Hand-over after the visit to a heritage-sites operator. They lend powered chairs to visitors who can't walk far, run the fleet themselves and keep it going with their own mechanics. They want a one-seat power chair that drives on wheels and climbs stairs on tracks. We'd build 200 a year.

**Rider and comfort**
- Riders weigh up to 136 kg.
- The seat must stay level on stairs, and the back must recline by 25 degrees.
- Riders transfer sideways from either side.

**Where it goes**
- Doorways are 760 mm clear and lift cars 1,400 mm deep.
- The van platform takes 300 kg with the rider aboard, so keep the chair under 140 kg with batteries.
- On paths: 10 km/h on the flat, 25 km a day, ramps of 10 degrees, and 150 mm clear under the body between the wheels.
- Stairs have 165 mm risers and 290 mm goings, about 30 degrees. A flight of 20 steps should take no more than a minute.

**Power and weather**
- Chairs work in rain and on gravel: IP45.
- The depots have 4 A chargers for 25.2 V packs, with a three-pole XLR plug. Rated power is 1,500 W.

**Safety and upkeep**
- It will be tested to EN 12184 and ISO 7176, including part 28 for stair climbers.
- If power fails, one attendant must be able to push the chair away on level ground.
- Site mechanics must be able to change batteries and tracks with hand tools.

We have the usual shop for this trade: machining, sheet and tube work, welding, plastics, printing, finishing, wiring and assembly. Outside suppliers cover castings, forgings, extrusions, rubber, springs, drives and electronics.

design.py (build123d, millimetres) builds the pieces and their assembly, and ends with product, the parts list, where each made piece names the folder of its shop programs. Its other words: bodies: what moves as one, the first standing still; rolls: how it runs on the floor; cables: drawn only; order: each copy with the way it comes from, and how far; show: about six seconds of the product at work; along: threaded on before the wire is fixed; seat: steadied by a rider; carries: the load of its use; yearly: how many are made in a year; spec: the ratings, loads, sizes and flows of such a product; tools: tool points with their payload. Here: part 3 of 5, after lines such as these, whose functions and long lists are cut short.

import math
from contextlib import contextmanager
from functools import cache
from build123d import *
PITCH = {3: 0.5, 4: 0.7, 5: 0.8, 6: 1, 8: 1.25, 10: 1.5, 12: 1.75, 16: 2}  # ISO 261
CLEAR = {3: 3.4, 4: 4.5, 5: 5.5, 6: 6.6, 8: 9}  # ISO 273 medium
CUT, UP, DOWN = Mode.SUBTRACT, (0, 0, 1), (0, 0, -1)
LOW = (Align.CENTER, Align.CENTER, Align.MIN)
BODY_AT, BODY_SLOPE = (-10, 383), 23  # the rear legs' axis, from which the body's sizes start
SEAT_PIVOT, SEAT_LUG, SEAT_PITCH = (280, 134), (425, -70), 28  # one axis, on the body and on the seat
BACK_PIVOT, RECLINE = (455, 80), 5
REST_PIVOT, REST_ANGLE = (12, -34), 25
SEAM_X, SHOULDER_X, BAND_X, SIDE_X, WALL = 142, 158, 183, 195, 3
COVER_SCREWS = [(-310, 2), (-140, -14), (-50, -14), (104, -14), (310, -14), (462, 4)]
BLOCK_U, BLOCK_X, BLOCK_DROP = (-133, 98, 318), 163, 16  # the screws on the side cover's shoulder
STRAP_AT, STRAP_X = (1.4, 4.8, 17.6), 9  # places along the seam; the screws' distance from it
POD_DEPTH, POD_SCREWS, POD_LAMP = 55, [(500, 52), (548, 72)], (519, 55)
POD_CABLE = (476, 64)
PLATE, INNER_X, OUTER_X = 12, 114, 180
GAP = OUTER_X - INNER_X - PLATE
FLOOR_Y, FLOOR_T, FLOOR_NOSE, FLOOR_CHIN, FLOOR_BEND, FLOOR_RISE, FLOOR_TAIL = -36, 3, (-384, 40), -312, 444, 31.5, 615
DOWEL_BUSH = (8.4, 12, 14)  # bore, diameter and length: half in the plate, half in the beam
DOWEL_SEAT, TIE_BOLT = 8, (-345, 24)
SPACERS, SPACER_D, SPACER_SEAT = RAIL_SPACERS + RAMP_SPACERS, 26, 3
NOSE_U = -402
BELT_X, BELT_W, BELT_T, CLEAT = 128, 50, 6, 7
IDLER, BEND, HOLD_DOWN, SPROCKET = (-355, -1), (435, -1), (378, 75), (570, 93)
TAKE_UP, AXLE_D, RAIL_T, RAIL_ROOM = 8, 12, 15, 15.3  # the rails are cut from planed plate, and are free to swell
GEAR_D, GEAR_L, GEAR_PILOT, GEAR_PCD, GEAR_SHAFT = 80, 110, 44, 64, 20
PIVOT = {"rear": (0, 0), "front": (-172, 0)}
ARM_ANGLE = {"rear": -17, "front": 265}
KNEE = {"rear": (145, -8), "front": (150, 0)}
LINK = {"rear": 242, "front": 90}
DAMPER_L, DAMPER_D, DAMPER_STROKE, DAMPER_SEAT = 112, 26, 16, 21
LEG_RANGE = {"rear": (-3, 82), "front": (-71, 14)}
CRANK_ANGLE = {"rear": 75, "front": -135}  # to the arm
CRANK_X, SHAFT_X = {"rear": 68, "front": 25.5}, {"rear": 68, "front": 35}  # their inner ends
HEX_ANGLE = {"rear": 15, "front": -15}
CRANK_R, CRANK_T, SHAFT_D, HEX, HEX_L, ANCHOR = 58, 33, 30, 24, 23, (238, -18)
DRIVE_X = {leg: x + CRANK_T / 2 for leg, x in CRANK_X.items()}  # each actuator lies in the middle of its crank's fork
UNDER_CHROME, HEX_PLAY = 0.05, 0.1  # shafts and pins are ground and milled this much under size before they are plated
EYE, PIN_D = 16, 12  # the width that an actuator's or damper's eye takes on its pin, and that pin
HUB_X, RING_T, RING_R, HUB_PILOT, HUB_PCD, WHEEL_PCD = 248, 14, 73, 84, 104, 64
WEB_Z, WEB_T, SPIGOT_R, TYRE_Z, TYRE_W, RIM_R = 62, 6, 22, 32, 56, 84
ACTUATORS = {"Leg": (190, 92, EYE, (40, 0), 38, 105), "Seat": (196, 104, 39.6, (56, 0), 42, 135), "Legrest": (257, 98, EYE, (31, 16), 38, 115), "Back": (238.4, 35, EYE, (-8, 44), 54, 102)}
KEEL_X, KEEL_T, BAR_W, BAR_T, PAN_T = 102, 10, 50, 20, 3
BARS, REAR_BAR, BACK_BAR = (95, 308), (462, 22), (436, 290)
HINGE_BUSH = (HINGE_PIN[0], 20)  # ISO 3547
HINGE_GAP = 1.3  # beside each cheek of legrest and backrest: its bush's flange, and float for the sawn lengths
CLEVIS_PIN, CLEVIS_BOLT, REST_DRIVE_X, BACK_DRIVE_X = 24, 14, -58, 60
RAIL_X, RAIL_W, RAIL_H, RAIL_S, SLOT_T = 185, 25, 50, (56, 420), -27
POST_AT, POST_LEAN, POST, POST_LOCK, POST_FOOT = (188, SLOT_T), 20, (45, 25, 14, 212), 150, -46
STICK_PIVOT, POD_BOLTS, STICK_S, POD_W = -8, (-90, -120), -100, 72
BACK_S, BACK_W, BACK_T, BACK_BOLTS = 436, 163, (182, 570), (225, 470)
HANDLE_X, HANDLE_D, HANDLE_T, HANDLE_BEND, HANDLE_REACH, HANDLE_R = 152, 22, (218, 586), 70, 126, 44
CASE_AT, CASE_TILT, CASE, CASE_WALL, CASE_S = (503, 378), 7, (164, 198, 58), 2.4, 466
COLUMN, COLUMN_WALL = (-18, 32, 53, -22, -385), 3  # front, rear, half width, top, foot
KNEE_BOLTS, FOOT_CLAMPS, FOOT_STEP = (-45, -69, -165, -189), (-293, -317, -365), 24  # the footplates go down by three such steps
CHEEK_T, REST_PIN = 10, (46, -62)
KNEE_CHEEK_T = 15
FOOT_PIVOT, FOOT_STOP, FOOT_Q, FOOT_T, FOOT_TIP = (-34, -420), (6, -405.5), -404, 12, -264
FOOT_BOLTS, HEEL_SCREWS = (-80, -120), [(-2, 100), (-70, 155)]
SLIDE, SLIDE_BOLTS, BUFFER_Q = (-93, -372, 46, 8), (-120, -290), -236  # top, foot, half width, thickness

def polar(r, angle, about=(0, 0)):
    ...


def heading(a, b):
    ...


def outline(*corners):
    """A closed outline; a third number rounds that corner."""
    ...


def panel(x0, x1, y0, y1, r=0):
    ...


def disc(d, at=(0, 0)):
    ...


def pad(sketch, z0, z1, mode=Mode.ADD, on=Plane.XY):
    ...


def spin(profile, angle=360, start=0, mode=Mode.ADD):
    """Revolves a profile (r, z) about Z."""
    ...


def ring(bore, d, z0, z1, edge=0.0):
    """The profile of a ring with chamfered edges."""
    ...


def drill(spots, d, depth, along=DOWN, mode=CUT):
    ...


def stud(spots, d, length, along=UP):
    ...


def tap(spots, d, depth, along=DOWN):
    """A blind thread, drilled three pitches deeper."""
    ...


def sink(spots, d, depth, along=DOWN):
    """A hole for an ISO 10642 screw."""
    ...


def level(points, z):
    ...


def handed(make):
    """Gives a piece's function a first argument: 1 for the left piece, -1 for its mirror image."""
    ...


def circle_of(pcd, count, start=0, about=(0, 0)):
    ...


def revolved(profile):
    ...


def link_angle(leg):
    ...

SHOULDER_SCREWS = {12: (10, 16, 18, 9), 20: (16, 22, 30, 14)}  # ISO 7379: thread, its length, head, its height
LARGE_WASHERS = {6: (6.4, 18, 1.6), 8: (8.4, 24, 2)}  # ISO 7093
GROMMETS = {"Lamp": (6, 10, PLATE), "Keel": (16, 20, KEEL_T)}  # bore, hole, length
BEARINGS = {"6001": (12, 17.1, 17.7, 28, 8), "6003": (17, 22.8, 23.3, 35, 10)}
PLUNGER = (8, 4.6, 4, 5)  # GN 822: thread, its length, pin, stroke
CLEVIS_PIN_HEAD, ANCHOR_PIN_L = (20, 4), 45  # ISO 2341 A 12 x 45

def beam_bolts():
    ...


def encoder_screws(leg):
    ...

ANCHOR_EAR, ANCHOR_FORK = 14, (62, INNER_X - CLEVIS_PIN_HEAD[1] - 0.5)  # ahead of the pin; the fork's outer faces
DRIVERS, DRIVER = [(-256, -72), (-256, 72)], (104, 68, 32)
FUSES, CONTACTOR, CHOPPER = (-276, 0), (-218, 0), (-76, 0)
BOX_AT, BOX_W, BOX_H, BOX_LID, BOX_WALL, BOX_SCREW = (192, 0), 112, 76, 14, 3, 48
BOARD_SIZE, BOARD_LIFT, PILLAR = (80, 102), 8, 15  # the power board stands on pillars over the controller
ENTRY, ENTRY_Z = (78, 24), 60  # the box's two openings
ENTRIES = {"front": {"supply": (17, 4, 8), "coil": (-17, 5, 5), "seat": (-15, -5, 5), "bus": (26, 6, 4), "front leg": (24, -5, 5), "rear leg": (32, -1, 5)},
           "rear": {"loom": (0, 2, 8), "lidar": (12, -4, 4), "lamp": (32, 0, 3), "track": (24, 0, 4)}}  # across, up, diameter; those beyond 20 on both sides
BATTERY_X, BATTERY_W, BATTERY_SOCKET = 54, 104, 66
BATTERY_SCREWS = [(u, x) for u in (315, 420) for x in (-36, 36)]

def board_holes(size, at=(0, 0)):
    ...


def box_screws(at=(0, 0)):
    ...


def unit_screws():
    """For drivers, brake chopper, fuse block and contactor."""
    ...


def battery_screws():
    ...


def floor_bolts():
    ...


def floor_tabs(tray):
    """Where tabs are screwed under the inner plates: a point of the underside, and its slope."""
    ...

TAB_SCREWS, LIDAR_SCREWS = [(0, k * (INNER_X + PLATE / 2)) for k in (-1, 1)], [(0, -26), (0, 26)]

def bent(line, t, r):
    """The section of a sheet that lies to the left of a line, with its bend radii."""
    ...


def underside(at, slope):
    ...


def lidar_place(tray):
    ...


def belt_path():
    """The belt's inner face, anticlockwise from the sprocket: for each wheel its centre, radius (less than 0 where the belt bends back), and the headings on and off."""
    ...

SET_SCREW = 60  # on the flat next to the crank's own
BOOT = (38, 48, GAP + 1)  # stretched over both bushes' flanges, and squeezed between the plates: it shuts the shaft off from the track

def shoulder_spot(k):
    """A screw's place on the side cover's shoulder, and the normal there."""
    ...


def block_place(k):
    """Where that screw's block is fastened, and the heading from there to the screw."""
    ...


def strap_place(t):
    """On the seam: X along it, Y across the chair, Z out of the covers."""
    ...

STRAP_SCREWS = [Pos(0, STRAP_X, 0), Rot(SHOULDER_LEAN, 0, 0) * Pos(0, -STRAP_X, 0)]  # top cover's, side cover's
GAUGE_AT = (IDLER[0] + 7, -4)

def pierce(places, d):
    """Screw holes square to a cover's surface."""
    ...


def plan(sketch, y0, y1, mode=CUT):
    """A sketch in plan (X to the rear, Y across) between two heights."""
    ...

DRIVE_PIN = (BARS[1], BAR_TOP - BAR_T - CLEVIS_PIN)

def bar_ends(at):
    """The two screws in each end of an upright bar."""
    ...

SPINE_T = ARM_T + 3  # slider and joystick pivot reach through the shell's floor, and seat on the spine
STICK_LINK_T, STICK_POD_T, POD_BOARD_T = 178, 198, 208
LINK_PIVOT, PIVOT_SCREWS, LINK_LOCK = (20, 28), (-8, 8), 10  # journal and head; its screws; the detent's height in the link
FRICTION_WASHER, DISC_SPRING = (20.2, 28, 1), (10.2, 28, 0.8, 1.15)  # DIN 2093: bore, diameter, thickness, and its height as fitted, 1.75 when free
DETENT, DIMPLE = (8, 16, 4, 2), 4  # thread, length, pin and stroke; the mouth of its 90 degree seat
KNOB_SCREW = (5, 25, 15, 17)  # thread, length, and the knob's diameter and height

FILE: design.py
@cache
def make_joystick(handle):
    with BuildPart() as p:
        if handle:
            spin([(0, 0), (3, 0), (3, 6), (12, 7), (19, 10), (11, 14), (17, 16), (8, 24), (3, 24), (3, 26), (6, 29), (7.5, 42, 4), (5, 47, 2), (0, 47)])
            Sphere(6)
        else:
            spin([(0, -22), (16, -22), (16, 0), (21, 0), (21, 2), (19, 3), (0, 3)])
            Sphere(6.05, mode=CUT)
    return p.part


@cache
def make_display():
    with BuildPart() as p:
        pad(panel(-22, 34, -22, 22, 2), -6, 0)
        pad(panel(-24, 36, -25, 25, 3), 0, 1)
        stud([(-18, 9 * k, 1) for k in range(-2, 3)], 8, 0.8)  # on/off, mode, down, up and horn
    return p.part


@cache
def make_fitting(d, depth):
    """A round panel fitting: button or socket."""
    return revolved([(0, -depth), (d / 2, -depth), (d / 2, 0), (d / 2 + 1.5, 0), (d / 2 + 1, 2), (0, 2)])


XLR_BORE = (19, 10)


@cache
def make_charging_socket():
    with BuildPart() as p:
        add(make_fitting(22, 12))
        drill([(0, 0, 2)], *XLR_BORE)
    return p.part


@cache
def make_socket_cap():
    r = XLR_BORE[0] / 2
    return revolved([(r - 2, -4), (r - 0.3, -4), (r + 0.2, -3), (r + 0.2, 2), (12, 2), (12, 3.5, 1), (0, 3.5), (0, 2), (r - 2, 2)])


@cache
def make_insert():
    return revolved(ring(5, 6, -8, 0))


@cache
def make_stick_link():
    with BuildPart() as p:
        pad(outline((-171, -15, 14.5), (STICK_PIVOT + 15, -15, 9), (STICK_PIVOT + 15, 15, 9), (-171, 15, 14.5)), 0, 20)
        drill([(STICK_PIVOT, 0, 20)], LINK_PIVOT[0], 20)
        drill([(STICK_PIVOT + 15, 0, LINK_LOCK)], DETENT[0], 7, (-1, 0, 0))
        drill([(s, 0, 20) for s in POD_BOLTS], CLEAR[5], 20)
    return p.part


PIVOT_END = -FRICTION_WASHER[2] - DISC_SPRING[3]


def link_pivot_profile():
    """z = 0 is the link's underside. The spigot's length sets the disc spring's force."""
    r, head, top, under, spigot = LINK_PIVOT[0] / 2 - 0.02, LINK_PIVOT[1] / 2, SPINE_T - STICK_LINK_T, 20 + FRICTION_WASHER[2], DISC_SPRING[0] / 2 - 0.1
    return [(0, PIVOT_END), (spigot, PIVOT_END), (spigot, -0.8), (r - 0.3, -0.8), (r, -0.5), (r, under), (head - 0.5, under), (head, under + 0.5), (head, top - 0.5), (head - 0.5, top), (0, top)]


@cache
def make_link_pivot():
    """660 N on two friction washers hold the pod with 5 N m, and a detent finds straight ahead and both sides. About 20 N at its nose swing it out of harm's way."""
    with BuildPart() as p:
        spin(link_pivot_profile())
        tap([(0, 0, PIVOT_END)], 6, 11, UP)
        tap([(s, 0, SPINE_T - STICK_LINK_T) for s in PIVOT_SCREWS], 5, 14)
        for angle in (-90, 0, 90):
            mouth, inward = (*polar(LINK_PIVOT[0] / 2, angle), LINK_LOCK), (*polar(-1, angle), 0)
            drill([mouth], DIMPLE / 2, 3, inward)
            with Locations(Plane(mouth, z_dir=inward)):
                Cone(DIMPLE / 2, 0, DIMPLE / 2, align=LOW, mode=CUT)
    return p.part


@cache
def make_disc_spring():
    """Stands on its inner edge, and its rim presses into the friction washer."""
    bore, d, t, high = DISC_SPRING
    return revolved([(bore / 2, 0), (d / 2, high + 0.15 - t), (d / 2, high + 0.15), (bore / 2, t)])


@cache
def make_detent(pin):
    """A spring plunger; z = 0 is the centre of its pin's round nose."""
    thread, length, d, stroke = DETENT
    if pin:
        with BuildPart() as p:
            Sphere(d / 2)
            spin([(0, 0), (d / 2, 0), (d / 2, 3), (d / 2 + 0.7, 3), (d / 2 + 0.7, 5), (0, 5)])
        return p.part
    return revolved([(d / 2 + 0.03, 0), (thread / 2, 0), (thread / 2, length), (0, length), (0, 5 + stroke), (d / 2 + 0.73, 5 + stroke), (d / 2 + 0.73, 2.8), (d / 2 + 0.03, 2.8)])


@cache
def make_board(length, width):
    with BuildPart() as p:
        pad(panel(-length / 2, length / 2, -width / 2, width / 2), 0, 1.6)
        drill(level(board_holes((length, width)), 1.6), 3.2, 1.6)
    return p.part


# Backrest
BACK_ARM_X = KEEL_X - HINGE_GAP - KEEL_T
HANDLE_SCREWS, RIVET_NUT = (240, 500), (4, 6, 11)

@cache
def make_back_arm():
    s, t = BACK_PIVOT
    with BuildPart() as p:
        pad(outline((s - 16.5, t - 16.5, 16), (s + 16.5, t - 16.5, 16), (s + 24, 145, 30), (CASE_S, 172, 6), (CASE_S, 490, 6), (BACK_S, 490, 2), (BACK_S, 150, 30)), 0, KEEL_T)
        drill([(s, t, KEEL_T)], HINGE_BUSH[1], KEEL_T)
        drill(level(bar_ends(BACK_BAR), KEEL_T), CLEAR[8], KEEL_T)
        drill([(BACK_S, at, KEEL_T / 2) for at in BACK_BOLTS], 5, CASE_S - BACK_S, (1, 0, 0))
    return p.part


def back_plate_line():
    return [(-BACK_W, 34), (-BACK_W, 0), (BACK_W, 0), (BACK_W, 34)]


BACK_ROW, BACK_ROW_Z = range(320, 480, 18), 24


@cache
def make_back_plate():
    """X across, Y up, Z forward."""
    with BuildPart() as p:
        pad(bent(back_plate_line(), 3, 4), -BACK_T[1], -BACK_T[0], on=Plane.XZ)
        drill([(k * (BACK_ARM_X + KEEL_T / 2), t, 3) for k in (-1, 1) for t in BACK_BOLTS], CLEAR[5], 3)
        drill([(k * HANDLE_X, t, 3) for k in (-1, 1) for t in HANDLE_SCREWS], CLEAR[4], 3)
        drill([(-BACK_W, t, BACK_ROW_Z) for t in BACK_ROW], 5, 2 * BACK_W, (1, 0, 0))
    return p.part


BACK_CUSHION = (171, 122, 604, 66)  # half width, foot, top, corner


@cache
def make_back_cushion():
    """z = 0 is its widest section, in front of the plate's flanges."""
    half, foot, top, r = BACK_CUSHION
    with BuildPart() as p:
        extrude(panel(-half, half, foot, top, r), 32, taper=4)
        fillet(p.edges().group_by(Axis.Z)[-1], 24)
        extrude(panel(-BACK_W + 5, BACK_W - 5, foot + 4, top - 6, r), -32, taper=8)
    return p.part


def handle_corners():
    s, (foot, top) = BACK_S + HANDLE_D / 2, HANDLE_T
    side = [(s, foot), (s, top), polar(HANDLE_REACH, 90 - HANDLE_BEND, (s, top))]
    return level(side, HANDLE_X) + level(side[::-1], -HANDLE_X)


@cache
def make_handle():
    start = handle_corners()[0]
    with BuildPart() as p:
        with BuildLine() as path:
            FilletPolyline(*handle_corners(), radius=HANDLE_R)
        sweep(Plane(start, z_dir=(0, 1, 0)) * (disc(HANDLE_D) - disc(HANDLE_D - 4)), path.line)
        drill([(BACK_S, t, k * HANDLE_X) for k in (-1, 1) for t in HANDLE_SCREWS], RIVET_NUT[1], 4, (1, 0, 0))
    return p.part


@cache
def make_tube_plug():
    r = HANDLE_D / 2 - 2
    ribs = [point for z in (-9, -6, -3) for point in ((r - 1.5, z - 0.5), (r + 0.2, z + 0.3), (r - 1.5, z + 0.6))]
    return revolved([(r - 2.7, -10), (r - 1.5, -10), *ribs, (r - 1.5, 0), (r + 2, 0), (r + 1, 1.4), (0, 1.4), (0, 0), (r - 2.7, 0)])


ZIP, CASE_DOME = 4, (74, 900, 70)  # half the zip's width; the lid's height, radius and highest place


def case_outline(less):
    return panel(less - CASE[0], CASE[0] - less, less - CASE[1], CASE[1] - less, CASE[2] - less)


def case_floor():
    """The tray's floor, seen from the seam; Z points away from the backrest."""
    return Plane(Rot(CASE_TILT, 0, 0) * Pos(0, 0, CASE_S - CASE_AT[0]))


@cache
def lid_form(wall):
    high, r, y = CASE_DOME
    with BuildPart() as p:
        extrude(Pos(0, 0, ZIP - 5 * bool(wall)) * case_outline(wall - 0.35 * bool(wall)), high + 10, taper=4)
        with Locations((0, y, high - r)):
            Sphere(r - wall, rotation=(90, 0, 0), mode=Mode.INTERSECT)
        fillet(p.faces().filter_by(GeomType.SPHERE)[0].outer_wire().edges(), 18 - wall)
    return p.part


@cache
def tray_form(wall):
    with BuildPart() as p:
        extrude(Pos(0, 0, 5 * bool(wall) - ZIP) * case_outline(wall - 0.7 * bool(wall)), -80, taper=8)
        split(bisect_by=case_floor().offset(wall), keep=Keep.TOP)
        fillet(p.faces().filter_by(case_floor())[0].edges(), 6 - wall)
    return p.part


@cache
def make_case_lid():
    with BuildPart() as p:
        add(lid_form(0))
        add(lid_form(CASE_WALL), mode=CUT)
    return p.part


def tray_screws():
    return [(k * (BACK_ARM_X + KEEL_T / 2), t - CASE_AT[1]) for k in (-1, 1) for t in BACK_BOLTS]


TRAY_NOTCH = [(x - BACK_DRIVE_X, y, 7) for x, y in ((-26, -220), (27, -220), (27, -52), (-35, -52), (-35, -112), (-26, -130))]  # for the actuator, and the head of its pin


@cache
def make_case_tray():
    with BuildPart() as p:
        add(tray_form(0))
        add(tray_form(CASE_WALL), mode=CUT)
        pad(outline(*TRAY_NOTCH), -1, 90, CUT, case_floor())
        pierce([case_floor().location * Pos(*s) for s in tray_screws()], CLEAR[5])
    return p.part


@cache
def make_zip():
    with BuildPart() as p:
        pad(case_outline(-0.6) - case_outline(CASE_WALL), -ZIP, ZIP)
        for low in (-118, -99):
            pad(panel(-CASE[0] - 4, -CASE[0], low, low + 15, 1), -ZIP, ZIP)  # slider
            pad(panel(-CASE[0] - 6, -CASE[0] - 3, low - 3, low + 12, 0.8), -2.5, 2.5)  # its pull tab
    return p.part


# Legrest
CHEEK_X, KNEE_CHEEK_X = (COLUMN[2] - COLUMN_WALL - t for t in (CHEEK_T, KNEE_CHEEK_T))
HINGE_TUBE = (19, 24, KEEL_X - CHEEK_X - CHEEK_T - HINGE_GAP)
COLUMN_MID, COLUMN_ROW, COLUMN_RIB = (COLUMN[0] + COLUMN[1]) / 2, range(-110, -310, -24), 5


def column_section(less):
    """The corners of the extrusion, which has a flute along each side and a rib for screws inside."""
    front, rear, half = COLUMN[0] + less, COLUMN[1] - less, COLUMN[2] - less
    side = [(front, half, 9 - less), *[(14, half), (15, half - 1), (20, half - 1), (21, half)] * (not less), (rear, half, 9 - less), *[(rear, 8), (rear - COLUMN_RIB, 6)] * bool(less)]
    return side + [(x, -y, *r) for x, y, *r in side[::-1]]


@cache
def make_column():
    with BuildPart() as p:
        plan(outline(*column_section(0)) - outline(*column_section(COLUMN_WALL)), COLUMN[4], COLUMN[3], Mode.ADD)
        drill([(COLUMN_MID, q, COLUMN[2]) for q in KNEE_BOLTS + FOOT_CLAMPS], CLEAR[6], 2 * COLUMN[2])
        drill([(COLUMN_MID - 8, q, COLUMN[2]) for q in COLUMN_ROW], 4.5, 2 * COLUMN[2])
        drill([(COLUMN[1], q, 0) for q in SLIDE_BOLTS], 5, COLUMN_WALL + COLUMN_RIB, (-1, 0, 0))
    return p.part


@cache
def make_column_slide():
    """Backs the column, and carries the buffer that meets the body's nose."""
    top, foot, half, t = SLIDE
    with BuildPart() as p:
        pad(panel(-half, half, foot, top, 6), 0, t)
        sink([(0, q, t) for q in SLIDE_BOLTS], 5, t)
        drill([(0, BUFFER_Q, t)], 6, t)
    return p.part


@cache
def make_buffer():
    return revolved([(0, -7), (3, -7), (3, 0), (22, 0), (21, 16, 5), (0, 16)])


@cache
def make_clamp_knob():
    return revolved([(0, -11), (3, -11), (3, 0), (6, 0), (6, 10), (11, 12), (11, 20, 2), (0, 21)])


@cache
def make_column_cap():
    """Goes between the cheeks."""
    with BuildPart() as p:
        plan(panel(COLUMN[0], COLUMN[1], 0.3 - KNEE_CHEEK_X, KNEE_CHEEK_X - 0.3), 0, 3, Mode.ADD)
        plan(panel(COLUMN[0] + COLUMN_WALL + 0.2, COLUMN[1] - COLUMN_WALL - 0.2, 3 - KNEE_CHEEK_X, KNEE_CHEEK_X - 3, 2), -8, 0, Mode.ADD)
        plan(panel(COLUMN[0] + 6, COLUMN[1] - 6, 6 - KNEE_CHEEK_X, KNEE_CHEEK_X - 6, 2) + panel(0, COLUMN[1], -9, 9), -8, 0)
    return p.part


TONGUE = (COLUMN[0] + 9.2, COLUMN[1] - 9.2)  # between the column's inside corners


@cache
def make_knee_cheek():
    """A wide throat leads the actuator's push round the column's wall into the tongue"""
    (front, rear), (p, q), end, throat = TONGUE, REST_PIN, KNEE_BOLTS[-1] - 14, COLUMN[3] + 7
    with BuildPart() as part:
        pad(outline((-14, 14, 13), (-14, -14, 8), (front, -20, 4), (front, end, 6), (rear, end, 6), (rear, throat, 10), (rear + 21, throat, 8), (p - 13, q + 6, 12),
                    (p - 13, q - 13, 12), (p + 16, q - 13, 14), (p + 16, 18, 18)), 0, KNEE_CHEEK_T)
        drill([(0, 0, KNEE_CHEEK_T)], HINGE_BUSH[1], KNEE_CHEEK_T)
        drill([(p, q, KNEE_CHEEK_T)], PIN_D, KNEE_CHEEK_T)
        drill([(COLUMN_MID, at, KNEE_CHEEK_T) for at in KNEE_BOLTS], 6, KNEE_CHEEK_T)
    return part.part


@cache
def make_foot_cheek():
    (front, rear), (p, q), end = TONGUE, FOOT_PIVOT, FOOT_CLAMPS[0] + 3 * FOOT_STEP
    with BuildPart() as part:
        pad(outline((front, end + 14, 6), (front, COLUMN[4] - 8, 6), (p - 15, q + 13, 13), (p - 15, q - 15, 14), (rear, q - 15, 12), (rear, end + 14, 6)), 0, CHEEK_T)
        drill([(p, q, CHEEK_T)], 16, CHEEK_T)
        drill([(*FOOT_STOP, CHEEK_T)], 8, CHEEK_T)
        drill([(COLUMN_MID, at, CHEEK_T) for at in range(FOOT_CLAMPS[-1], end + 1, FOOT_STEP)], 6, CHEEK_T)
    return part.part


FOOT_ARM_X, FOOT_ARM_T = CHEEK_X + CHEEK_T + 0.5, 15
FOOT_PIN_L, REST_PIN_L = 2 * (FOOT_ARM_X + FOOT_ARM_T + 0.5), 2 * (CHEEK_X + CHEEK_T) + EYE


@cache
def make_foot_arm():
    (p0, q0), top, tail = FOOT_PIVOT, FOOT_Q - FOOT_T, FOOT_STOP[1] - 6.5
    with BuildPart() as p:
        pad(outline((-175, top), (-175, top - 9, 3), (-70, q0 - 20, 40), (p0 + 14, q0 - 18, 30), (FOOT_STOP[0] + 8, tail - 12, 4), (FOOT_STOP[0] + 8, tail, 2), (p0 + 22, tail, 4), (p0 + 9, q0 + 15, 8), (p0 - 9, q0 + 15, 8), (p0 - 22, top, 4)), 0, FOOT_ARM_T)
        drill([(p0, q0, FOOT_ARM_T)], 16.1, FOOT_ARM_T)
        for s in FOOT_BOLTS:
            tap([(s, top, FOOT_ARM_T / 2)], 6, 9.5, (0, -1, 0))
    return p.part


FOOTPLATE = [(FOOT_TIP - 2, 26, 14), (-62, 14, 6), (-62, 80, 7), (8, 80, 6), (8, 122, 20), (-80, 172, 60), (FOOT_TIP + 14, 176, 28), (FOOT_TIP - 2, 80, 90)]


@handed
def make_footplate():
    """In plan, Z down from its tread."""
    bolt_x = FOOT_ARM_X + FOOT_ARM_T / 2
    with BuildPart() as p:
        pad(outline(*FOOTPLATE), 0, FOOT_T)
        cells = [panel(s, s + 30, a, b, 6.5) for s in range(-238, -70, 34) for a, b in ((29, 47), (69, 98), (101, 130), (133, 162)) if s < -110 or b < 150]
        pad(Sketch() + cells, 5, FOOT_T, CUT)
        sink([(s, bolt_x, 0) for s in FOOT_BOLTS], 6, FOOT_T, UP)
        drill(level(HEEL_SCREWS, FOOT_T), CLEAR[4], FOOT_T)
    return p.part


@handed
def make_heel_cup():
    with BuildPart() as p:
        pad(outline((4, 81), (8, 81), (8, 122, 20), (-80, 172, 60), (-130, 173), (-130, 169), (-81, 168, 56), (4, 119.6, 16)), -52, 0)
        stud(level(HEEL_SCREWS, 0), 14, 13, DOWN)
        drill(level(HEEL_SCREWS, 0), 3.2, 11)
        pad(outline((-131, -3), (-40, -24, 120), (0, -52), (-131, -60)), -180, 0, CUT, Plane.XZ)
    return p.part


# The list of pieces
ALLOY, STRONG, EXTRUDED, SHEET = "aluminium 6061-T6", "aluminium 7075-T6", "aluminium 6063-T6", "aluminium 5052-H32"
STEEL, TEMPERED, ACETAL = "steel C45", "alloy steel 42CrMo4", "acetal (POM)"
BLACK, PLASTIC, RUBBER, CLOTH, AMBER = "#202123 paint", "#232426 plastic", "black rubber", "#1b1b1c fabric", "#d9822b plastic"
TRACK_DRIVE = "brushless geared servo motor 24 V 350 W, cycloidal 85:1 of size 80, 75 N m at 33 rpm, with brake, encoder, and CAN driver with stop input, IP65"
HUB_DRIVE = "brushless geared hub motor 24 V 400 W, 14:1, 28 N m at 135 rpm, 250 rpm unloaded, with brake, hand release and Hall sensors, IP65"
SHOCK, INDEX = "oil damper for a coil-over, 112 between eyes, stroke 16, with bump stop, bushed 12 x 12.7", "mini index plunger GN 822, M8, pin 4 x 5, sprung"
ENCLOSURE = "die-cast aluminium enclosure 112 x 112 x 90 with gasketed lid, IP66"
ENCODER, STICK = "hollow-shaft absolute encoder 30 mm, 14 bit, 24 V, CAN in and out, IP65, with clamp hub", "two-axis Hall joystick 5 V with two outputs an axis, 0.5 to 4.5 V, sprung to centre, IP67"
SPRING_PLUNGER = "stainless spring plunger M8 x 16 with round-nosed pin 4, stroke 2, sprung 30 to 60 N"
OMNI = "omni wheel 254 with twelve nested rollers"


def made(material, finish, **words):
    return {"material": material, "finish": finish, **words}


def bought(name, finish, material, grams, **words):
    return {"bought": name, "finish": finish, "material": material, "grams": grams, **words}


def threads(spots, d, depth, along=DOWN, male=False, pitch=None):
    return [{"male": male, "d": d, "pitch": pitch or PITCH[d], "from": list(p), "to": [c + depth * k for c, k in zip(p, along)]} for p in spots]


def grommet(place, grams):
    return bought("slit flanged rubber cable bush, bore {}, for a hole of {}, {} long".format(*GROMMETS[place]), RUBBER, "rubber", grams)


def actuator_name(kind, newtons):
    return f"linear actuator 24 V {newtons} N, stroke {ACTUATORS[kind][1]}, brushless, with brake, absolute position sensor, limit switches and CAN driver, IP65"


BACK_DRIVE = actuator_name("Back", 10000) + ", with safety nut and solid end stops"
PIECES = {
    # Frame
    "Floor": made(SHEET, BLACK),
    "Battery tray": made(SHEET, BLACK),
    "Front beam": made(ALLOY, BLACK),
    "Rear beam": made(ALLOY, BLACK),
    "Left inner plate": made(ALLOY, BLACK),
    "Right inner plate": made(ALLOY, BLACK),
    "Left outer plate": made(ALLOY, BLACK),
    "Right outer plate": made(ALLOY, BLACK),
    "Tie bar": made(ALLOY, "aluminium"),
    "Plate spacer": made(ALLOY, "aluminium"),
    "Dowel bush": bought("hardened dowel bush 12 x 8.4 x 14", "steel", "steel", 6),
    "Lock nut M4": {"bought": "ISO10511 M4"},
    "Lock nut M10": {"bought": "ISO7040 M10"},
    "Washer M8": {"bought": "ISO7089 M8", "finish": "blackened steel"},
    "Large washer M6": bought("large washer ISO 7093, 6.4 x 18 x 1.6", "blackened steel", "steel", 3),
    "Large washer M8": bought("large washer ISO 7093, 8.4 x 24 x 2", "blackened steel", "steel", 6),
    # Electrics
    "Battery": bought("sealed lithium-ion pack 7S5P 25.2 V 25.6 Ah of 25 A cells, protected at 80 A and at 125 A for 30 s, with thermistor and QS8 socket", PLASTIC, "ABS", 3900, threads=threads(level(BATTERY_SCREWS, 0), 4, 11, UP)),
    "Wheel driver": bought("two-channel brushless servo driver 24 V 2 x 25 A, 2 x 50 A peak, CAN in and out, with stop input and brake outputs, IP65", "aluminium", "aluminium", 520),
    "Breaker": bought("panel circuit breaker 150 A 48 V DC with booted rocker, with a through terminal for minus, IP67", PLASTIC, "PA6", 130),
    "Contactor": bought("sealed contactor 200 A, coil 24 V 2 W, with auxiliary contact, fused taps of 10 A on its live and 40 A on its load stud, and a through terminal for minus", PLASTIC, "PA6", 320),
    "Fuse block": bought("sealed five-way fuse block 32 V 200 A with minus bar, fuses 2 x 80, 40 and 2 x 30 A", PLASTIC, "PA6", 190),
    "Brake chopper": bought("brake chopper 30.5 V with its 0.8 ohm resistor and thermal cut-out, 1100 W for 10 s, 200 W on a metal plate, IP65", "aluminium", "aluminium", 330),
    "Electronics box": bought(ENCLOSURE, "aluminium", "aluminium", 420, threads=threads(level(box_screws(), BOX_H), 4, 13) + threads(level(box_screws(), 0), 4, 11, UP) + threads(level(board_holes(BOARD_SIZE), BOARD_LIFT), 3, 6.5)),
    "Box lid": bought(ENCLOSURE, "aluminium", "aluminium", 150),
    "Front cable entry": bought("split rubber cable entry 78 x 24 for nine leads, IP66", RUBBER, "rubber EPDM", 12),
    "Rear cable entry": bought("split rubber cable entry 78 x 24 for six leads, IP66", RUBBER, "rubber EPDM", 12),
    "Pillar": bought("hexagon spacer M3 x 15, male and female", "brass", "brass", 3, threads=threads([(0, 0, 0)], 3, 6, male=True) + threads([(0, 0, PILLAR)], 3, 7)),
    "Lidar": bought("solid-state lidar 24 V 4 W, CAN, IP67", PLASTIC, "aluminium", 140),
    "Controller board": made("FR4", "green plastic"),
    "Power board": made("FR4", "green plastic"),
    "Pod board": made("FR4", "green plastic"),
    "Lamp grommet": grommet("Lamp", 1),
    "Keel grommet": grommet("Keel", 2),
    # Tracks
    "Track motor": bought(TRACK_DRIVE, PLASTIC, "steel", 3000, threads=threads(level(circle_of(GEAR_PCD, 4, 45), 0), 6, 12)),
    "Track motor shaft": bought(TRACK_DRIVE, "steel", "steel", 400),
    "Key": bought("parallel key DIN 6885 A 6 x 6 x 40", "steel", "steel", 11),
    "Sprocket": made(ALLOY, BLACK),
    "Sprocket ring": made(ALLOY, "aluminium"),
    "Track roller": made(ACETAL, PLASTIC),
    "Hold-down roller": made(ACETAL, PLASTIC),
    "Roller axle": made(STEEL, "zinc steel"),
    "Idler axle": made(STEEL, "zinc steel"),
    "Roller ring": made(ALLOY, "aluminium"),
    "Slide rail": made(ACETAL, PLASTIC),
    "Ramp rail": made(ACETAL, PLASTIC),
    "Track belt": bought("endless aramid-corded rubber track, 50 wide, 91 cleats and round lugs at 24 pitch", RUBBER, "rubber", 1600),
    "Bearing 6001 outer ring": {"bought": "BEARING 6001"},
    "Bearing 6001 inner ring": {"bought": "BEARING 6001"},
    "Bearing 6003 outer ring": {"bought": "BEARING 6003"},
    "Bearing 6003 inner ring": {"bought": "BEARING 6003"},
    # Legs
    "Leg bush": bought("flanged plain bush 30 x 34 x 12, PTFE-lined bronze, 75 kN static", "bronze", "bronze", 26),
    "Shaft boot": bought("EPDM hose 38 x 48, cut to 55", RUBBER, "rubber EPDM", 35),
    "Shaft O-ring": bought("O-ring 30 x 2, NBR 70, greased", RUBBER, "rubber NBR", 1),
    "Rear leg shaft": made(TEMPERED, "chrome"),
    "Front leg shaft": made(TEMPERED, "chrome"),
    "Crank": made(TEMPERED, "zinc steel"),
    "Crank pin": made(TEMPERED, "chrome"),
    "Anchor pin": bought("clevis pin ISO 2341 A 12 x 45, hardened stainless", "steel", "stainless steel 420", 49),
    "Leg actuator": bought(actuator_name("Leg", 10000), PLASTIC, "aluminium", 1650),
    "Leg actuator rod": bought(actuator_name("Leg", 10000), "chrome", "steel", 330),
    "Leg encoder": bought(ENCODER, PLASTIC, "aluminium", 45),
    "Leg encoder hub": bought(ENCODER, "aluminium", "aluminium", 25),
    "Rear sleeve": made(ALLOY, BLACK),
    "Front sleeve": made("PA12", PLASTIC),
    "Left rear arm": made(STRONG, BLACK),
    "Right rear arm": made(STRONG, BLACK),
    "Left front arm": made(STRONG, BLACK),
    "Right front arm": made(STRONG, BLACK),
    "Arm plate": made(ALLOY, BLACK),
    "Left rear link": made(ALLOY, BLACK),
    "Right rear link": made(ALLOY, BLACK),
    "Left front link": made(ALLOY, BLACK),
    "Right front link": made(ALLOY, BLACK),
    "Knee pin": bought("hardened stainless dowel pin ISO 8734 C1, 25 x 50", "steel", "stainless steel 420", 190),
    "Rear knee bush": bought("flanged plain bush 25 x 28 x 12, PTFE-lined bronze", "bronze", "bronze", 18),
    "Front knee bush": bought("flanged plain bush 20 x 23 x 25, PTFE-lined bronze", "bronze", "bronze", 22),
    "Damper": bought(SHOCK, PLASTIC, "aluminium", 110, threads=threads([(DAMPER_SEAT - 5, 0, 0)], DAMPER_D, 20, (1, 0, 0), True, 1.5)),
    "Damper rod": bought(SHOCK, PLASTIC, "steel", 90),
    "Preload ring": bought("spring preload ring M26 x 1.5", PLASTIC, "aluminium", 13, threads=threads([(0, 0, 5)], DAMPER_D, 5, pitch=1.5)),
    "Damper sleeve": made(STEEL, "zinc steel"),
    "Rear spring": made("spring steel", "#c8cacc paint"),
    "Front spring": made("spring steel", "#c81e18 paint"),
    "End washer": made(ALLOY, BLACK),
    "Pivot cap": made("PA12", PLASTIC),
    "Pivot collar": made("PA12", PLASTIC),
    "Left rear mudguard": made("ABS", PLASTIC),
    "Right rear mudguard": made("ABS", PLASTIC),
    "Left front mudguard": made("ABS", PLASTIC),
    "Right front mudguard": made("ABS", PLASTIC),
    # Wheels
    "Hub drive": bought(HUB_DRIVE, PLASTIC, "steel", 2900),
    "Hub drive flange": bought(HUB_DRIVE, "steel", "steel", 750, threads=threads(level(circle_of(WHEEL_PCD, 6), WEB_Z), 6, 12)),
    "Hub release lever": bought(HUB_DRIVE, PLASTIC, "steel", 15),
    "Rim": made(ALLOY, BLACK),
    "Tyre": bought("press-on foam-filled tyre 254 x 56 with a centre bead", RUBBER, "rubber", 1250),
    "Wheel disc": made("ABS", PLASTIC),
    "Omni wheel": bought(OMNI, PLASTIC, "aluminium", 900),
    "Omni roller": bought(OMNI, RUBBER, "rubber", 105),
    "Wheel cap": made("ABS", PLASTIC),
    # Covers
    "Top cover": made("ABS", PLASTIC),
    "Left side cover": made("ABS", PLASTIC),
    "Right side cover": made("ABS", PLASTIC),
    "Cover post": made(ALLOY, "aluminium"),
    "Cover block A": made("PA12", PLASTIC),
    "Cover block B": made("PA12", PLASTIC),
    "Cover block C": made("PA12", PLASTIC),
    "Seam strap": made("PA12", PLASTIC),
    "Apron": made("rubber EPDM", RUBBER),
    "Hatch": made("ABS", PLASTIC),
    "Hatch strip": made("ABS", PLASTIC),
    "Gauge plate": made(SHEET, "aluminium"),
    "Left tail pod": made("ABS", PLASTIC),
    "Right tail pod": made("ABS", PLASTIC),
    "Left tail lens": made("resin", AMBER),
    "Right tail lens": made("resin", AMBER),
    "Tail lamp": bought("amber LED marker lamp 24 V 1 W, 20 mm", AMBER, "PC", 12),
    # Seat
    "Seat actuator": bought(actuator_name("Seat", 6000), PLASTIC, "aluminium", 1700),
    "Seat actuator rod": bought(actuator_name("Seat", 6000), "chrome", "steel", 340),
    "Keel": made(STRONG, BLACK),
    "Seat bush": bought("flanged plain bush 20 x 23 x 12, PTFE-lined", "bronze", "bronze", 12),
    "Seat axle": made(STEEL, "chrome"),
    "Front cross bar": made(ALLOY, BLACK),
    "Rear cross bar": made(STRONG, BLACK),
    "Seat tail bar": made(ALLOY, BLACK),
    "Clevis": made(ALLOY, BLACK),
    "Left seat rail": made(EXTRUDED, BLACK),
    "Right seat rail": made(EXTRUDED, BLACK),
    "Rail cap": made("PA12", PLASTIC),
    "T-nut M5": bought("slot nut M5 for an 8 mm T-slot", "zinc steel", "steel", 20, threads=threads([(0, 0, 0)], 5, 8)),
    "T-nut M8": bought("slot nut M8 for an 8 mm T-slot", "zinc steel", "steel", 18, threads=threads([(0, 0, 0)], 8, 8)),
    "Seat pan": made(SHEET, BLACK),
    "Seat junction box": bought("sealed 9-way junction box for 24 V 15 A, CAN and signal leads, with self-resetting electronic fuses", PLASTIC, "PA6", 70),
    "Seat cushion": made("foam", CLOTH),
    "Bumper": made("ABS", PLASTIC),
    "Left corner lens": made("resin", AMBER),
    "Right corner lens": made("resin", AMBER),
    "Corner lamp": bought("LED lamp module 24 V 1 W, self-adhesive", "white plastic", "PC", 10),
    "Sensor pod": made("PA12", PLASTIC),
    "Step sensor": bought("ultrasonic step and obstacle sensor 24 V 0.5 W, CAN, 40 mm", "#2c2d30 plastic", "ABS", 30),
    # Armrests and joystick
    "Arm post": made(EXTRUDED, BLACK),
    "Post foot": made(EXTRUDED, BLACK),
    "Post core": made(ALLOY, BLACK),
    "Post block": made(ALLOY, BLACK),
    "Arm slider": made(ALLOY, BLACK),
    "Left post sleeve": made("PA12", PLASTIC),
    "Right post sleeve": made("PA12", PLASTIC),
    "Side guard": made(SHEET, BLACK),
    "Release lever": made("PA12", "#d8b020 plastic"),
    "Plunger": bought(INDEX, "blackened steel", "steel", 4, threads=threads([(0, 0, 0)], *PLUNGER[:2], male=True)),
    "Plunger pin": bought(INDEX, PLASTIC, "steel", 3),
    "Armrest socket": bought("floating docking socket 12-pole, 5 A a pin, IP67", PLASTIC, "PA6", 14),
    "Armrest plug": bought("docking plug 12-pole, 5 A a pin, IP67", PLASTIC, "PA6", 14),
    "Arm shell": made("ABS", PLASTIC),
    "Arm spine": made(ALLOY, "aluminium"),
    "Arm pad": made("foam", CLOTH),
    "Stick link": made(ALLOY, BLACK),
    "Link pivot": made(STEEL, "zinc steel"),
    "Friction washer": bought("friction washer 20.2 x 28 x 1, resin-bonded lining", "#3a332c plastic", "phenolic laminate", 1),
    "Disc spring": bought("disc spring DIN 2093 28 x 10.2 x 0.8, stainless, 660 N", "steel", "stainless spring steel 301", 3, flexible=True),
    "Detent": bought(SPRING_PLUNGER, "steel", "stainless steel 304", 4, threads=threads([(0, 0, 0)], *DETENT[:2], UP, male=True)),
    "Detent pin": bought(SPRING_PLUNGER, "steel", "stainless steel 420", 1),
    "Pod base": made("PA12", PLASTIC),
    "Pod top": made("PA12", PLASTIC),
    "Pod gasket": bought("self-adhesive closed-cell EPDM foam tape 2 x 1.5, 620 long", RUBBER, "foam", 1),
    "Joystick": bought(STICK, PLASTIC, "PA6", 60, threads=threads([(0, 0, 0)], 32, 22, male=True, pitch=1)),
    "Joystick handle": bought(STICK, PLASTIC, "PA6", 20),
    "Display": bought("colour display module 2.4 inch with on/off, mode, up, down and horn keys on their own pins, 5 V, SPI, front and bonding frame IP65", "#0c0d10 plastic", "glass", 30),
    "Stop button": bought("latching stop button 12 mm, normally closed, 24 V 2 A, with panel O-ring, IP67", "#c81e18 plastic", "PA6", 8, threads=threads([(0, 0, 0)], 12, 14, male=True, pitch=1)),
    "Charging socket": bought("XLR charging socket 3-pole 8 A with panel gasket, IP65", PLASTIC, "PA6", 20, threads=threads([(0, 0, 0)], 22, 12, male=True, pitch=1)),
    "Knob screw": bought("knurled knob screw M5 x 25", PLASTIC, "steel", 7, threads=threads([(0, 0, 0)], *KNOB_SCREW[:2], male=True)),
    "Post rivet": bought("dome-head drive rivet 4 x 2, knurled", "steel", "stainless steel 304", 0.6),
    "Lashing ring": bought("lashing ring 24 on a two-hole plate, for bags and straps", "blackened steel", "steel", 22),
    "Socket cap": bought("rubber cap for an XLR socket", RUBBER, "rubber EPDM", 2),
    "Pod socket": bought("M12 panel socket 12-pole, 1.5 A a pin, IP67", PLASTIC, "PA6", 10, threads=threads([(0, 0, 0)], 12, 8, male=True, pitch=1)),
    "Panel nut M12": bought("panel nut M12 x 1", "brass", "brass", 2, threads=threads([(0, 0, 3)], 12, 3, pitch=1)),
    "Panel nut M22": bought("panel nut M22 x 1", "brass", "brass", 5, threads=threads([(0, 0, 3)], 22, 3, pitch=1)),
    "Panel nut M32": bought("panel nut M32 x 1", "brass", "brass", 8, threads=threads([(0, 0, 3)], 32, 3, pitch=1)),
    "Insert": {"bought": "INSERT M5x8"},
    # Backrest
    "Back actuator": bought(BACK_DRIVE, PLASTIC, "aluminium", 1650),
    "Back actuator rod": bought(BACK_DRIVE, "chrome", "steel", 330),
    "Hinge pin": made(TEMPERED, "chrome"),
    "Hinge bush": bought("flanged plain bush 18 x 20 x 11, PTFE-lined", "bronze", "bronze", 5),
    "Back arm": made(STRONG, BLACK),
    "Back bar": made(ALLOY, BLACK),
    "Back plate": made(SHEET, BLACK),
    "Back cushion": made("foam", CLOTH),
    "Handle": made("mild steel S235", BLACK),
    "Rivet nut": bought("blind rivet nut M4, flush", "zinc steel", "steel", 1, threads=threads([(0, 0, RIVET_NUT[2])], 4, RIVET_NUT[2])),
    "Tube plug": bought("ribbed tube plug for 22 x 2", PLASTIC, "LDPE", 3, flexible=True),
    "Case tray": made("ABS", PLASTIC),
    "Case lid": made("ABS", PLASTIC),
    "Zip": bought("coil zip on webbing tape, 1350 long, with two sliders", CLOTH, "fabric", 30),
    # Legrest
    "Legrest actuator": bought(actuator_name("Legrest", 6000), PLASTIC, "aluminium", 1600),
    "Legrest actuator rod": bought(actuator_name("Legrest", 6000), "chrome", "steel", 340),
    "Column": made(EXTRUDED, BLACK),
    "Column slide": made(ALLOY, BLACK),
    "Buffer": bought("rubber buffer 44 x 16 with M6 stud", RUBBER, "rubber", 30, threads=threads([(0, 0, 0)], 6, 7, male=True)),
    "Clamp knob": bought("knurled clamp screw M6 x 11", PLASTIC, "steel", 18, threads=threads([(0, 0, 0)], 6, 11, male=True)),
    "Column cap": made("PA12", PLASTIC),
    "Knee cheek": made(STRONG, BLACK),
    "Foot cheek": made(STRONG, BLACK),
    "Legrest pin": made(TEMPERED, "chrome"),
    "Foot pin": made(TEMPERED, "chrome"),
    "Hinge tube": made(ALLOY, BLACK),
    "Foot arm": made(STRONG, BLACK),
    "Left footplate": made(ALLOY, BLACK),
    "Right footplate": made(ALLOY, BLACK),
    "Left heel cup": made("PA12", PLASTIC),
    "Right heel cup": made("PA12", PLASTIC),
}
for name, piece in PIECES.items():
    if "bought" not in piece:
        piece.setdefault("folder", name.lower().replace(" ", "_").replace("-", "_"))


# Where things stand
FLIP, PLAN, FORWARD, ALONG = Rot(180, 0, 0), Rot(-90, 0, 0), Rot(0, -90, 0), Rot(0, 90, 0)
SIDE = Location(Plane.YZ)
BODY = SIDE * Pos(BODY_AT) * Rot(0, 0, BODY_SLOPE)
FLOOR = BODY * Pos(0, FLOOR_Y) * PLAN
SEAT = BODY * Pos(SEAT_PIVOT) * Rot(0, 0, -SEAT_PITCH) * Pos(SEAT_LUG).inverse()
BACK = SEAT * Pos(BACK_PIVOT) * Rot(0, 0, -RECLINE) * Pos(BACK_PIVOT).inverse()
LEGREST = SEAT * Pos(REST_PIVOT) * Rot(0, 0, -REST_ANGLE)
CASE_SEAM = BACK * Pos(CASE_AT) * ALONG * Rot(-CASE_TILT, 0, 0)
POST_MIDDLE = RAIL_X + RAIL_W + POST[1] / 2
STICK_POD = SEAT * Pos(0, 0, -POST_MIDDLE)


def spot(frame, point):
    """A point of a frame, in side view."""
    p = (frame * Pos(point)).position
    return p.Y, p.Z


def on(frame, points, z, turn=Rot()):
    return [frame * Pos(p) * turn for p in level(points, z)]


def facing(frame, points, way):
    return [frame * Plane(p, z_dir=way).location for p in points]


def toward(a, b, x):
    """At the pin a, with X toward the pin b."""
    return SIDE * Pos(*a, x) * Rot(0, 0, heading(a, b))


def leg_frames(leg):
    """Arm, link and axle."""
    arm = SIDE * Pos(spot(BODY, PIVOT[leg])) * Rot(0, 0, ARM_ANGLE[leg])
    link = SIDE * Pos(spot(arm, KNEE[leg])) * Rot(0, 0, link_angle(leg))
    return arm, link, link * Pos(LINK[leg], 0, HUB_X)


def rounded(v):
    return [round(c, 4) + 0.0 for c in v]


class Line:
    """The assembly line. It notes where each copy stands, what it moves with, how it is joined, and its step.
    Places are given for the left side; while side is -1 they are carried across to the right."""

    def __init__(self):
        self.places, self.bodies, self.side, self.body, self.steps = {}, {}, 1, "frame", []
        self.words = {key: [] for key in ("joins", "joints", "stops", "loops", "couples", "followers", "springs", "drives", "cables")}

    def named(self, text):
        return text.format("left" if self.side > 0 else "right", Side="Left" if self.side > 0 else "Right")

    def across(self, v):
        return Vector(v.X * self.side, v.Y, v.Z)

    def point(self, at):
        return rounded(self.across(at.position))

    def way(self, at, way):
        return rounded(self.across((at * Pos(way)).position - at.position))

    def stand(self, piece, at, body=None, plate=None):
        """plate: the thickness of a piece that is turned over for the right side."""
        if self.side < 0:
            p = Plane(at)
            at = Plane(*map(self.across, (p.origin, p.x_dir, p.z_dir))).location * (Pos() if plate is None else Pos(0, 0, plate) * FLIP)
        copies = self.places.setdefault(self.named(piece), [])
        copies.append(at)
        self.bodies.setdefault(self.named(body or self.body), []).append(f"{self.named(piece)}-{len(copies)}")
        return f"{self.named(piece)}-{len(copies)}"

    def put(self, piece, *places, way=UP, travel=40, body=None, plate=None, **joins):
        for at in places:
            copy, step = self.stand(piece, at, body, plate), {"from": self.way(at, way), "travel": travel}
            if at is not places[0] and self.steps[-1]["from"] == step["from"]:
                self.steps[-1]["put"].append(copy)
            else:
                self.steps.append({"put": [copy], **step})
            self.words["joins"] += [[copy, other, kind] for kind, other in joins.items()]
        return copy

    def unit(self, *parts, way=UP, travel=40, plate=None):
        """The parts of one bought unit: (piece, place, body)."""
        copies = [self.stand(*part, plate=plate) for part in parts]
        self.steps.append({"put": copies, "from": self.way(parts[0][1], way), "travel": travel})
        return copies

    def screw(self, kind, d, length, places, body=None):
        return self.put(screw_name(kind, d, length), *places, travel=length + 20 * (kind == "ISO7379") + 2, body=body)

    def bolt(self, frame, points):
        """Screws through a sheet that lies on the frame, and lock nuts on a unit's ears."""
        self.screw("ISO7380", 4, 12, on(frame, points, 0, FLIP))
        self.put("Lock nut M4", *on(frame, points, 6), travel=8)

    def retain(self, d, *places, body=None):
        """A large washer and its screw on the end of a pin."""
        self.put(f"Large washer M{d}", *places, travel=5, body=body)
        self.screw("ISO7380", d, d + 4, [at * Pos(0, 0, LARGE_WASHERS[d][2]) for at in places], body)

    def bearing(self, size, at, way, seat, outer, inner):
        rings = self.unit((f"Bearing {size} outer ring", at, outer), (f"Bearing {size} inner ring", at, inner), way=way, travel=15)
        self.join(rings[0], seat, "press")
        return rings[1]

    @contextmanager
    def aside(self, name, at, way, travel):
        """Builds a group on the bench, and then puts it in."""
        before, self.steps = self.steps, []
        yield
        name = self.named(name)
        self.steps = before + [{"group": name, "steps": self.steps}, {"put": ["@" + name], "from": self.way(at, way), "travel": travel}]

    def plunger(self, name, at):
        """An index plunger in the present body; its pin is a body of that name."""
        parts = self.unit(("Plunger", at), ("Plunger pin", at, name), travel=15)
        self.joint(name, self.body, at, "slide", UP, range=[0, PLUNGER[3]], holds_by=parts)
        return parts[1]

    def join(self, a, b, kind):
        self.words["joins"].append([a, b, kind])

    def joint(self, name, parent, at, kind="hinge", axis=None, **words):
        """Moves the body of the same name."""
        name = self.named(name)
        self.words["joints"].append({"name": name, "type": kind, "on": self.named(parent), "moves": name, "at": self.point(at), "axis": self.way(at, axis) if axis else [1, 0, 0], **words})
        return name

    def drive(self, joint, by, rated, peak, speed):
        self.words["drives"].append({"joint": self.named(joint), "by": by, "rated": rated, "peak": peak, "speed": speed, "brake": True})

    def strut(self, name, parent, child, case, rod, stroke, **words):
        """An actuator or damper: its case swings, its rod slides, and the rod's pin closes the loop."""
        self.joint(name, parent, case)
        self.joint(name + " rod", name, case, "slide", (1, 0, 0), range=rounded(stroke), **words)
        self.words["loops"].append({"between": [self.named(name + " rod"), self.named(child)], "at": self.point(rod), "axis": [1, 0, 0]})

    def actuator(self, kind, joint, parent, base, pin, x, rating, turn=Rot(), **words):
        (shut, stroke, *_), case, name = ACTUATORS[kind], toward(base, pin, x) * turn, joint + " actuator"
        rod = case * Pos(math.dist(base, pin), 0, 0)
        copies = self.unit((f"{kind} actuator", case, name), (f"{kind} actuator rod", rod, name + " rod"), plate=0, **words)
        self.strut(name, parent, joint, case, rod, [shut + k * stroke - math.dist(base, pin) for k in (0, 1)])
        self.drive(joint, copies, *rating)
        return case

    def cable(self, d, *runs, bight=None):
        """Each run is a body, a frame and points in that frame. bight: the way that the lead bows out where it passes from the first body to the second."""
        points = [(self.named(body), self.across((frame * Pos(p)).position)) for body, frame, *spots in runs for p in spots]
        legs = [b - a for (_, a), (_, b) in zip(points, points[1:])]
        ways = [sum((leg * leg.length for leg in legs[max(k - 1, 0):k + 1]), Vector()).normalized() for k in range(len(points))]
        if bight:
            k = len(runs[0]) - 3
            ways[k:k + 2] = [(legs[k].normalized() + sign * self.across(Vector(bight))).normalized() for sign in (1, -1)]
        self.words["cables"].append({"d": d, "finish": "black rubber", "through": [[body, rounded(p), rounded(way)] for (body, p), way in zip(points, ways)]})


SCREW_NAMES = {"ISO4762": "Cap screw M", "ISO7380": "Button screw M", "ISO10642": "Countersunk screw M", "ISO4026": "Set screw M", "TAPPING": "Tapping screw ", "ISO7379": "Shoulder screw "}
BRIGHT_SCREWS = [(2.9, 9.5), (4.2, 16), (5, 12), (4, 8), (8, 35)]  # on the covers and the armrests' posts


def screw_name(kind, d, length):
    """Enters the screw in the list of pieces."""
    name = f"{SCREW_NAMES[kind]}{d}x{length}"
    if kind == "ISO7379":
        thread, tail = SHOULDER_SCREWS[d][:2]
        PIECES[name] = bought(f"shoulder screw ISO 7379 {d} x {length}, M{thread}, 12.9", "blackened steel", "steel", round(d * d * (length + 1.9 * d) / 160), threads=threads([(0, 0, -length)], thread, tail, male=True))
    else:
        PIECES[name] = {"bought": f"{kind} {'M' * (kind != 'TAPPING')}{d}x{length}", "finish": "zinc steel" if (d, length) in BRIGHT_SCREWS else "blackened steel"}
    return name


line = Line()
ACTUATOR_AT = {}


def each_side():
    for line.side in (1, -1):
        yield line.side
    line.side = 1

def build_box():
    box, top = FLOOR * Pos(*BOX_AT, FLOOR_T), BOARD_LIFT + PILLAR + 1.6
    with line.aside("electronics box", box, UP, 60):
        case = line.put("Electronics box", box)
        line.put("Controller board", box * Pos(0, 0, BOARD_LIFT), travel=80)
        line.put("Pillar", *on(box, board_holes(BOARD_SIZE), BOARD_LIFT + 1.6), travel=80)
        line.put("Power board", box * Pos(0, 0, top), travel=60)
        line.screw("ISO7380", 3, 6, on(box, board_holes(BOARD_SIZE), top + 1.6))
        for end in ENTRIES:
            line.put(f"{end.title()} cable entry", entry_place(end), travel=10, press=case)
        line.put("Box lid", box * Pos(0, 0, BOX_H))
        line.screw("ISO4762", 4, 20, on(box, box_screws(), BOX_H + BOX_LID - 5))
    line.screw("ISO7380", 4, 12, on(FLOOR, box_screws(BOX_AT), 0, FLIP))


def entry_place(end):
    """X across the body, Y up, Z out of the box."""
    out = -1 if end == "front" else 1
    return BODY * Plane((BOX_AT[0] + out * BOX_W / 2, FLOOR_Y + FLOOR_T + ENTRY_Z, 0), x_dir=(0, 0, -out), z_dir=(out, 0, 0)).location


def fit_lidar(tray):
    slope = FLOOR * lidar_place(tray).location
    line.put("Lidar", slope * Pos(0, 0, FLOOR_T))
    line.bolt(slope, LIDAR_SCREWS)


def build_floor():
    deck = FLOOR * Pos(0, 0, FLOOR_T)
    line.put("Floor", FLOOR)
    fit_lidar(False)
    line.put("Front beam", deck)
    beam = line.put("Rear beam", deck)
    line.screw("ISO7380", 6, 12, on(FLOOR, floor_bolts(), 0, FLIP))
    line.put("Wheel driver", *on(deck, DRIVERS, 0))
    line.put("Fuse block", deck * Pos(FUSES))
    line.put("Contactor", deck * Pos(CONTACTOR))
    line.put("Brake chopper", deck * Pos(CHOPPER))
    line.bolt(FLOOR, unit_screws())
    build_box()
    return beam


def screw_tabs(tray):
    line.screw("ISO7380", 5, 12, [at for tab in floor_tabs(tray) for at in on(FLOOR * underside(*tab).location, TAB_SCREWS, 0, FLIP)])


def build_battery_tray():
    line.body = "frame"
    with line.aside("battery tray", FLOOR, DOWN, 190):
        line.put("Battery tray", FLOOR)
        fit_lidar(True)
        line.put("Battery", *on(FLOOR, [(0, k * BATTERY_X) for k in (1, -1)], FLOOR_T))
        line.screw("ISO7380", 4, 12, on(FLOOR, battery_screws(), 0, FLIP))
    screw_tabs(True)


def build_drives(rear_beam):
    """The legs' and the seat's actuators are pinned to the beams while their pins can still be reached."""
    base = spot(BODY, (PIVOT["front"][0] + ANCHOR[0], ANCHOR[1]))
    ACTUATOR_AT["seat"] = line.actuator("Seat", "seat", "frame", base, spot(SEAT, DRIVE_PIN), 0, (630, 880, 4), way=(1, 0, 0))
    for leg in PIVOT:
        for side in each_side():
            crank, name = leg_frames(leg)[0] * Rot(0, 0, CRANK_ANGLE[leg]) * Pos(0, 0, CRANK_X[leg]), "{} " + leg + " leg"
            anchor, pin = spot(BODY, (PIVOT[leg][0] + ANCHOR[0], ANCHOR[1])), crank * Pos(CRANK_R, 0)
            with line.aside(name + " drive", BODY, (0, 1, 0), 120):
                ACTUATOR_AT[leg] = line.actuator("Leg", name, "frame", anchor, spot(crank, (CRANK_R, 0)), DRIVE_X[leg], (420, 590, 7), FLIP)
                line.put("Crank", crank, way=(-1, 0, 0), body=name, plate=CRANK_T)
                line.put("Crank pin", pin, body=name)
                line.retain(6, pin * Pos(0, 0, CRANK_T), pin * FLIP, body=name)
            if leg == "rear":
                line.put("Anchor pin", *on(SIDE, [anchor], ANCHOR_FORK[1]), travel=ANCHOR_PIN_L + 5)
    half = DRIVE_X["front"] + EYE / 2
    line.screw("ISO7379", 12, round(2 * half), on(SIDE, [base], half))
    line.put("Lock nut M10", *on(SIDE, [base], -half, FLIP), travel=20)


def fit_rails(x):
    for rail in ("Slide rail", "Ramp rail"):
        line.put(rail, BODY * Pos(0, 0, x), travel=100, plate=RAIL_T)


def build_side():
    """Inner plate, leg shafts, track and outer plate."""
    inner, face = BODY * Pos(0, 0, INNER_X), INNER_X + PLATE
    wheel, hubs = BODY * Pos(SPROCKET) * Rot(0, 0, belt_path()[0][2] - 90), {}
    line.put("Dowel bush", *on(BODY, beam_bolts(), INNER_X - DOWEL_BUSH[2] / 2), travel=15)
    with line.aside("{} inner side", BODY, UP, 130):
        plate = line.put("{Side} inner plate", inner)
        line.put("Lamp grommet", BODY * Pos(*POD_CABLE, face), travel=15, press=plate)
        motor = line.unit(("Track motor", inner * Pos(SPROCKET), "frame"), ("Track motor shaft", wheel * Pos(0, 0, INNER_X), "{} sprocket"), way=DOWN, travel=80)
        line.screw("ISO10642", 6, 20, on(BODY, circle_of(GEAR_PCD, 4, 45, SPROCKET), face))
        for leg in PIVOT:
            line.put("Leg bush", BODY * Pos(*PIVOT[leg], face), travel=15, press=plate)
            at = inner * Pos(PIVOT[leg]) * FLIP
            hubs[leg] = line.unit(("Leg encoder", at, "frame"), ("Leg encoder hub", at, "{} " + leg + " leg"))[1]
            line.screw("ISO4762", 4, 12, on(BODY, encoder_screws(leg), INNER_X - 3, FLIP))
        for k in range(len(BLOCK_U)):
            at, way = block_place(k)
            line.put(f"Cover block {'ABC'[k]}", BODY * Pos(*at, face) * Rot(0, 0, way))
            line.screw("TAPPING", 4.2, 25, on(BODY, [at], INNER_X, FLIP))
        fit_rails(face)
        line.put("Plate spacer", *on(BODY, SPACERS, face - SPACER_SEAT))
        line.screw("ISO10642", 8, 25, on(BODY, SPACERS, INNER_X, FLIP))
    if line.side > 0:
        line.put("Tie bar", BODY * Pos(*TIE_BOLT, -INNER_X), way=DOWN)
    line.screw("ISO10642", 8, 35, on(BODY, beam_bolts(), face))
    line.screw("ISO10642", 8, 25, on(BODY, [TIE_BOLT], face))
    for leg in PIVOT:
        arm, name = leg_frames(leg)[0], "{} " + leg + " leg"
        shaft = line.put(f"{leg.title()} leg shaft", arm * Rot(0, 0, HEX_ANGLE[leg]), travel=100, body=name)
        line.join(hubs[leg], shaft, "clamp")
        line.joint(name, "frame", arm * Pos(0, 0, BELT_X + BELT_W / 2), range=list(LEG_RANGE[leg]))
        line.screw("ISO4026", 6, 12, facing(arm * Rot(0, 0, CRANK_ANGLE[leg] + SET_SCREW), [((HEX - HEX_PLAY) / 2 + 12, 0, CRANK_X[leg] + CRANK_T / 2)], (1, 0, 0)), name)
    line.put("Shaft boot", *on(BODY, PIVOT.values(), face + (GAP - BOOT[2]) / 2), travel=130)
    fit_rails(OUTER_X - RAIL_T)
    line.put("Key", wheel * Pos(0, 0, BELT_X + 5), way=(1, 0, 0), travel=10, body="{} sprocket")
    sprocket = line.put("Sprocket", wheel * Pos(0, 0, BELT_X), travel=70, body="{} sprocket")
    line.put("Sprocket ring", wheel * Pos(0, 0, BELT_X + BELT_W), body="{} sprocket")
    line.drive(line.joint("{} sprocket", "frame", wheel * Pos(0, 0, BELT_X + BELT_W / 2)), motor, 75, 130, 200)
    rollers = {}
    for name, at in (("{} idler", IDLER), ("{} bend roller", BEND), ("{} hold-down roller", HOLD_DOWN)):
        place = BODY * Pos(*at, BELT_X)
        with line.aside(name + " on its axle", BODY, UP, 80):
            rollers[name] = line.put("Hold-down roller" if at == HOLD_DOWN else "Track roller", place, body=name)
            line.bearing("6001", place, DOWN, rollers[name], name, "frame")
            line.bearing("6001", place * Pos(0, 0, BELT_W - BEARINGS["6001"][4]), UP, rollers[name], name, "frame")
            line.put("Idler axle" if at == IDLER else "Roller axle", inner * Pos(*at, 1), way=DOWN, travel=70)
            line.put("Roller ring", place * Pos(0, 0, BELT_W))
        line.joint(name, "frame", place * Pos(0, 0, BELT_W / 2))
    belt = line.stand("Track belt", BODY * Pos(0, 0, BELT_X), plate=BELT_W)
    line.steps.append({"put": [belt], "in_place": "wound"})  # it is endless, and is slipped over the rollers while the idler is slack
    line.words["couples"] += [{"follows": line.named(name), "drive": line.named("{} sprocket"), "between": [roller, sprocket], "belt": belt, "crossed": "hold" in name} for name, roller in rollers.items()]
    with line.aside("{} outer side", BODY, UP, 80):
        plate = line.put("{Side} outer plate", BODY * Pos(0, 0, OUTER_X))
        for leg in PIVOT:
            line.put("Leg bush", BODY * Pos(*PIVOT[leg], OUTER_X) * FLIP, travel=15, press=plate)
        line.join(line.bearing("6003", wheel * Pos(0, 0, OUTER_X), DOWN, plate, "frame", "{} sprocket"), motor[1], "press")
        line.put("Lamp grommet", BODY * Pos(*POD_CABLE, OUTER_X) * FLIP, travel=15, press=plate)
    line.screw("ISO10642", 8, 25, on(BODY, SPACERS, OUTER_X + PLATE))
    line.screw("ISO4762", 6, 60, facing(BODY, [(NOSE_U, IDLER[1], x + PLATE / 2) for x in (INNER_X, OUTER_X)], (-1, 0, 0)))


def build_side_cover():
    flank, straps = BODY * Pos(0, 0, SIDE_X), [BODY * strap_place(t).location for t in STRAP_AT]
    with line.aside("{} side cover", BODY, UP, 130):
        cover, pod = line.put("{Side} side cover", BODY), line.put("{Side} tail pod", flank)
        line.screw("TAPPING", 4.2, 13, on(flank, POD_SCREWS, -WALL, FLIP))
        line.put("Tail lamp", flank * Pos(*POD_LAMP, POD_DEPTH), glue=pod)
        line.put("{Side} tail lens", flank * Pos(0, 0, POD_DEPTH), glue=pod)
        line.put("Gauge plate", flank * Pos(GAUGE_AT), glue=cover)
        line.put("Pivot collar", flank * Pos(PIVOT["rear"]), glue=cover)
        for at in straps:
            line.put("Seam strap", at * Rot(0, 0, 90 - 90 * line.side), way=DOWN, travel=15)
            line.screw("TAPPING", 2.9, 9.5, [at * STRAP_SCREWS[1]])
    line.screw("ISO7380", 5, 12, on(flank, COVER_SCREWS, 0))
    line.screw("TAPPING", 4.2, 16, [BODY * Plane(at, z_dir=normal).location for at, normal in map(shoulder_spot, range(len(BLOCK_U)))])
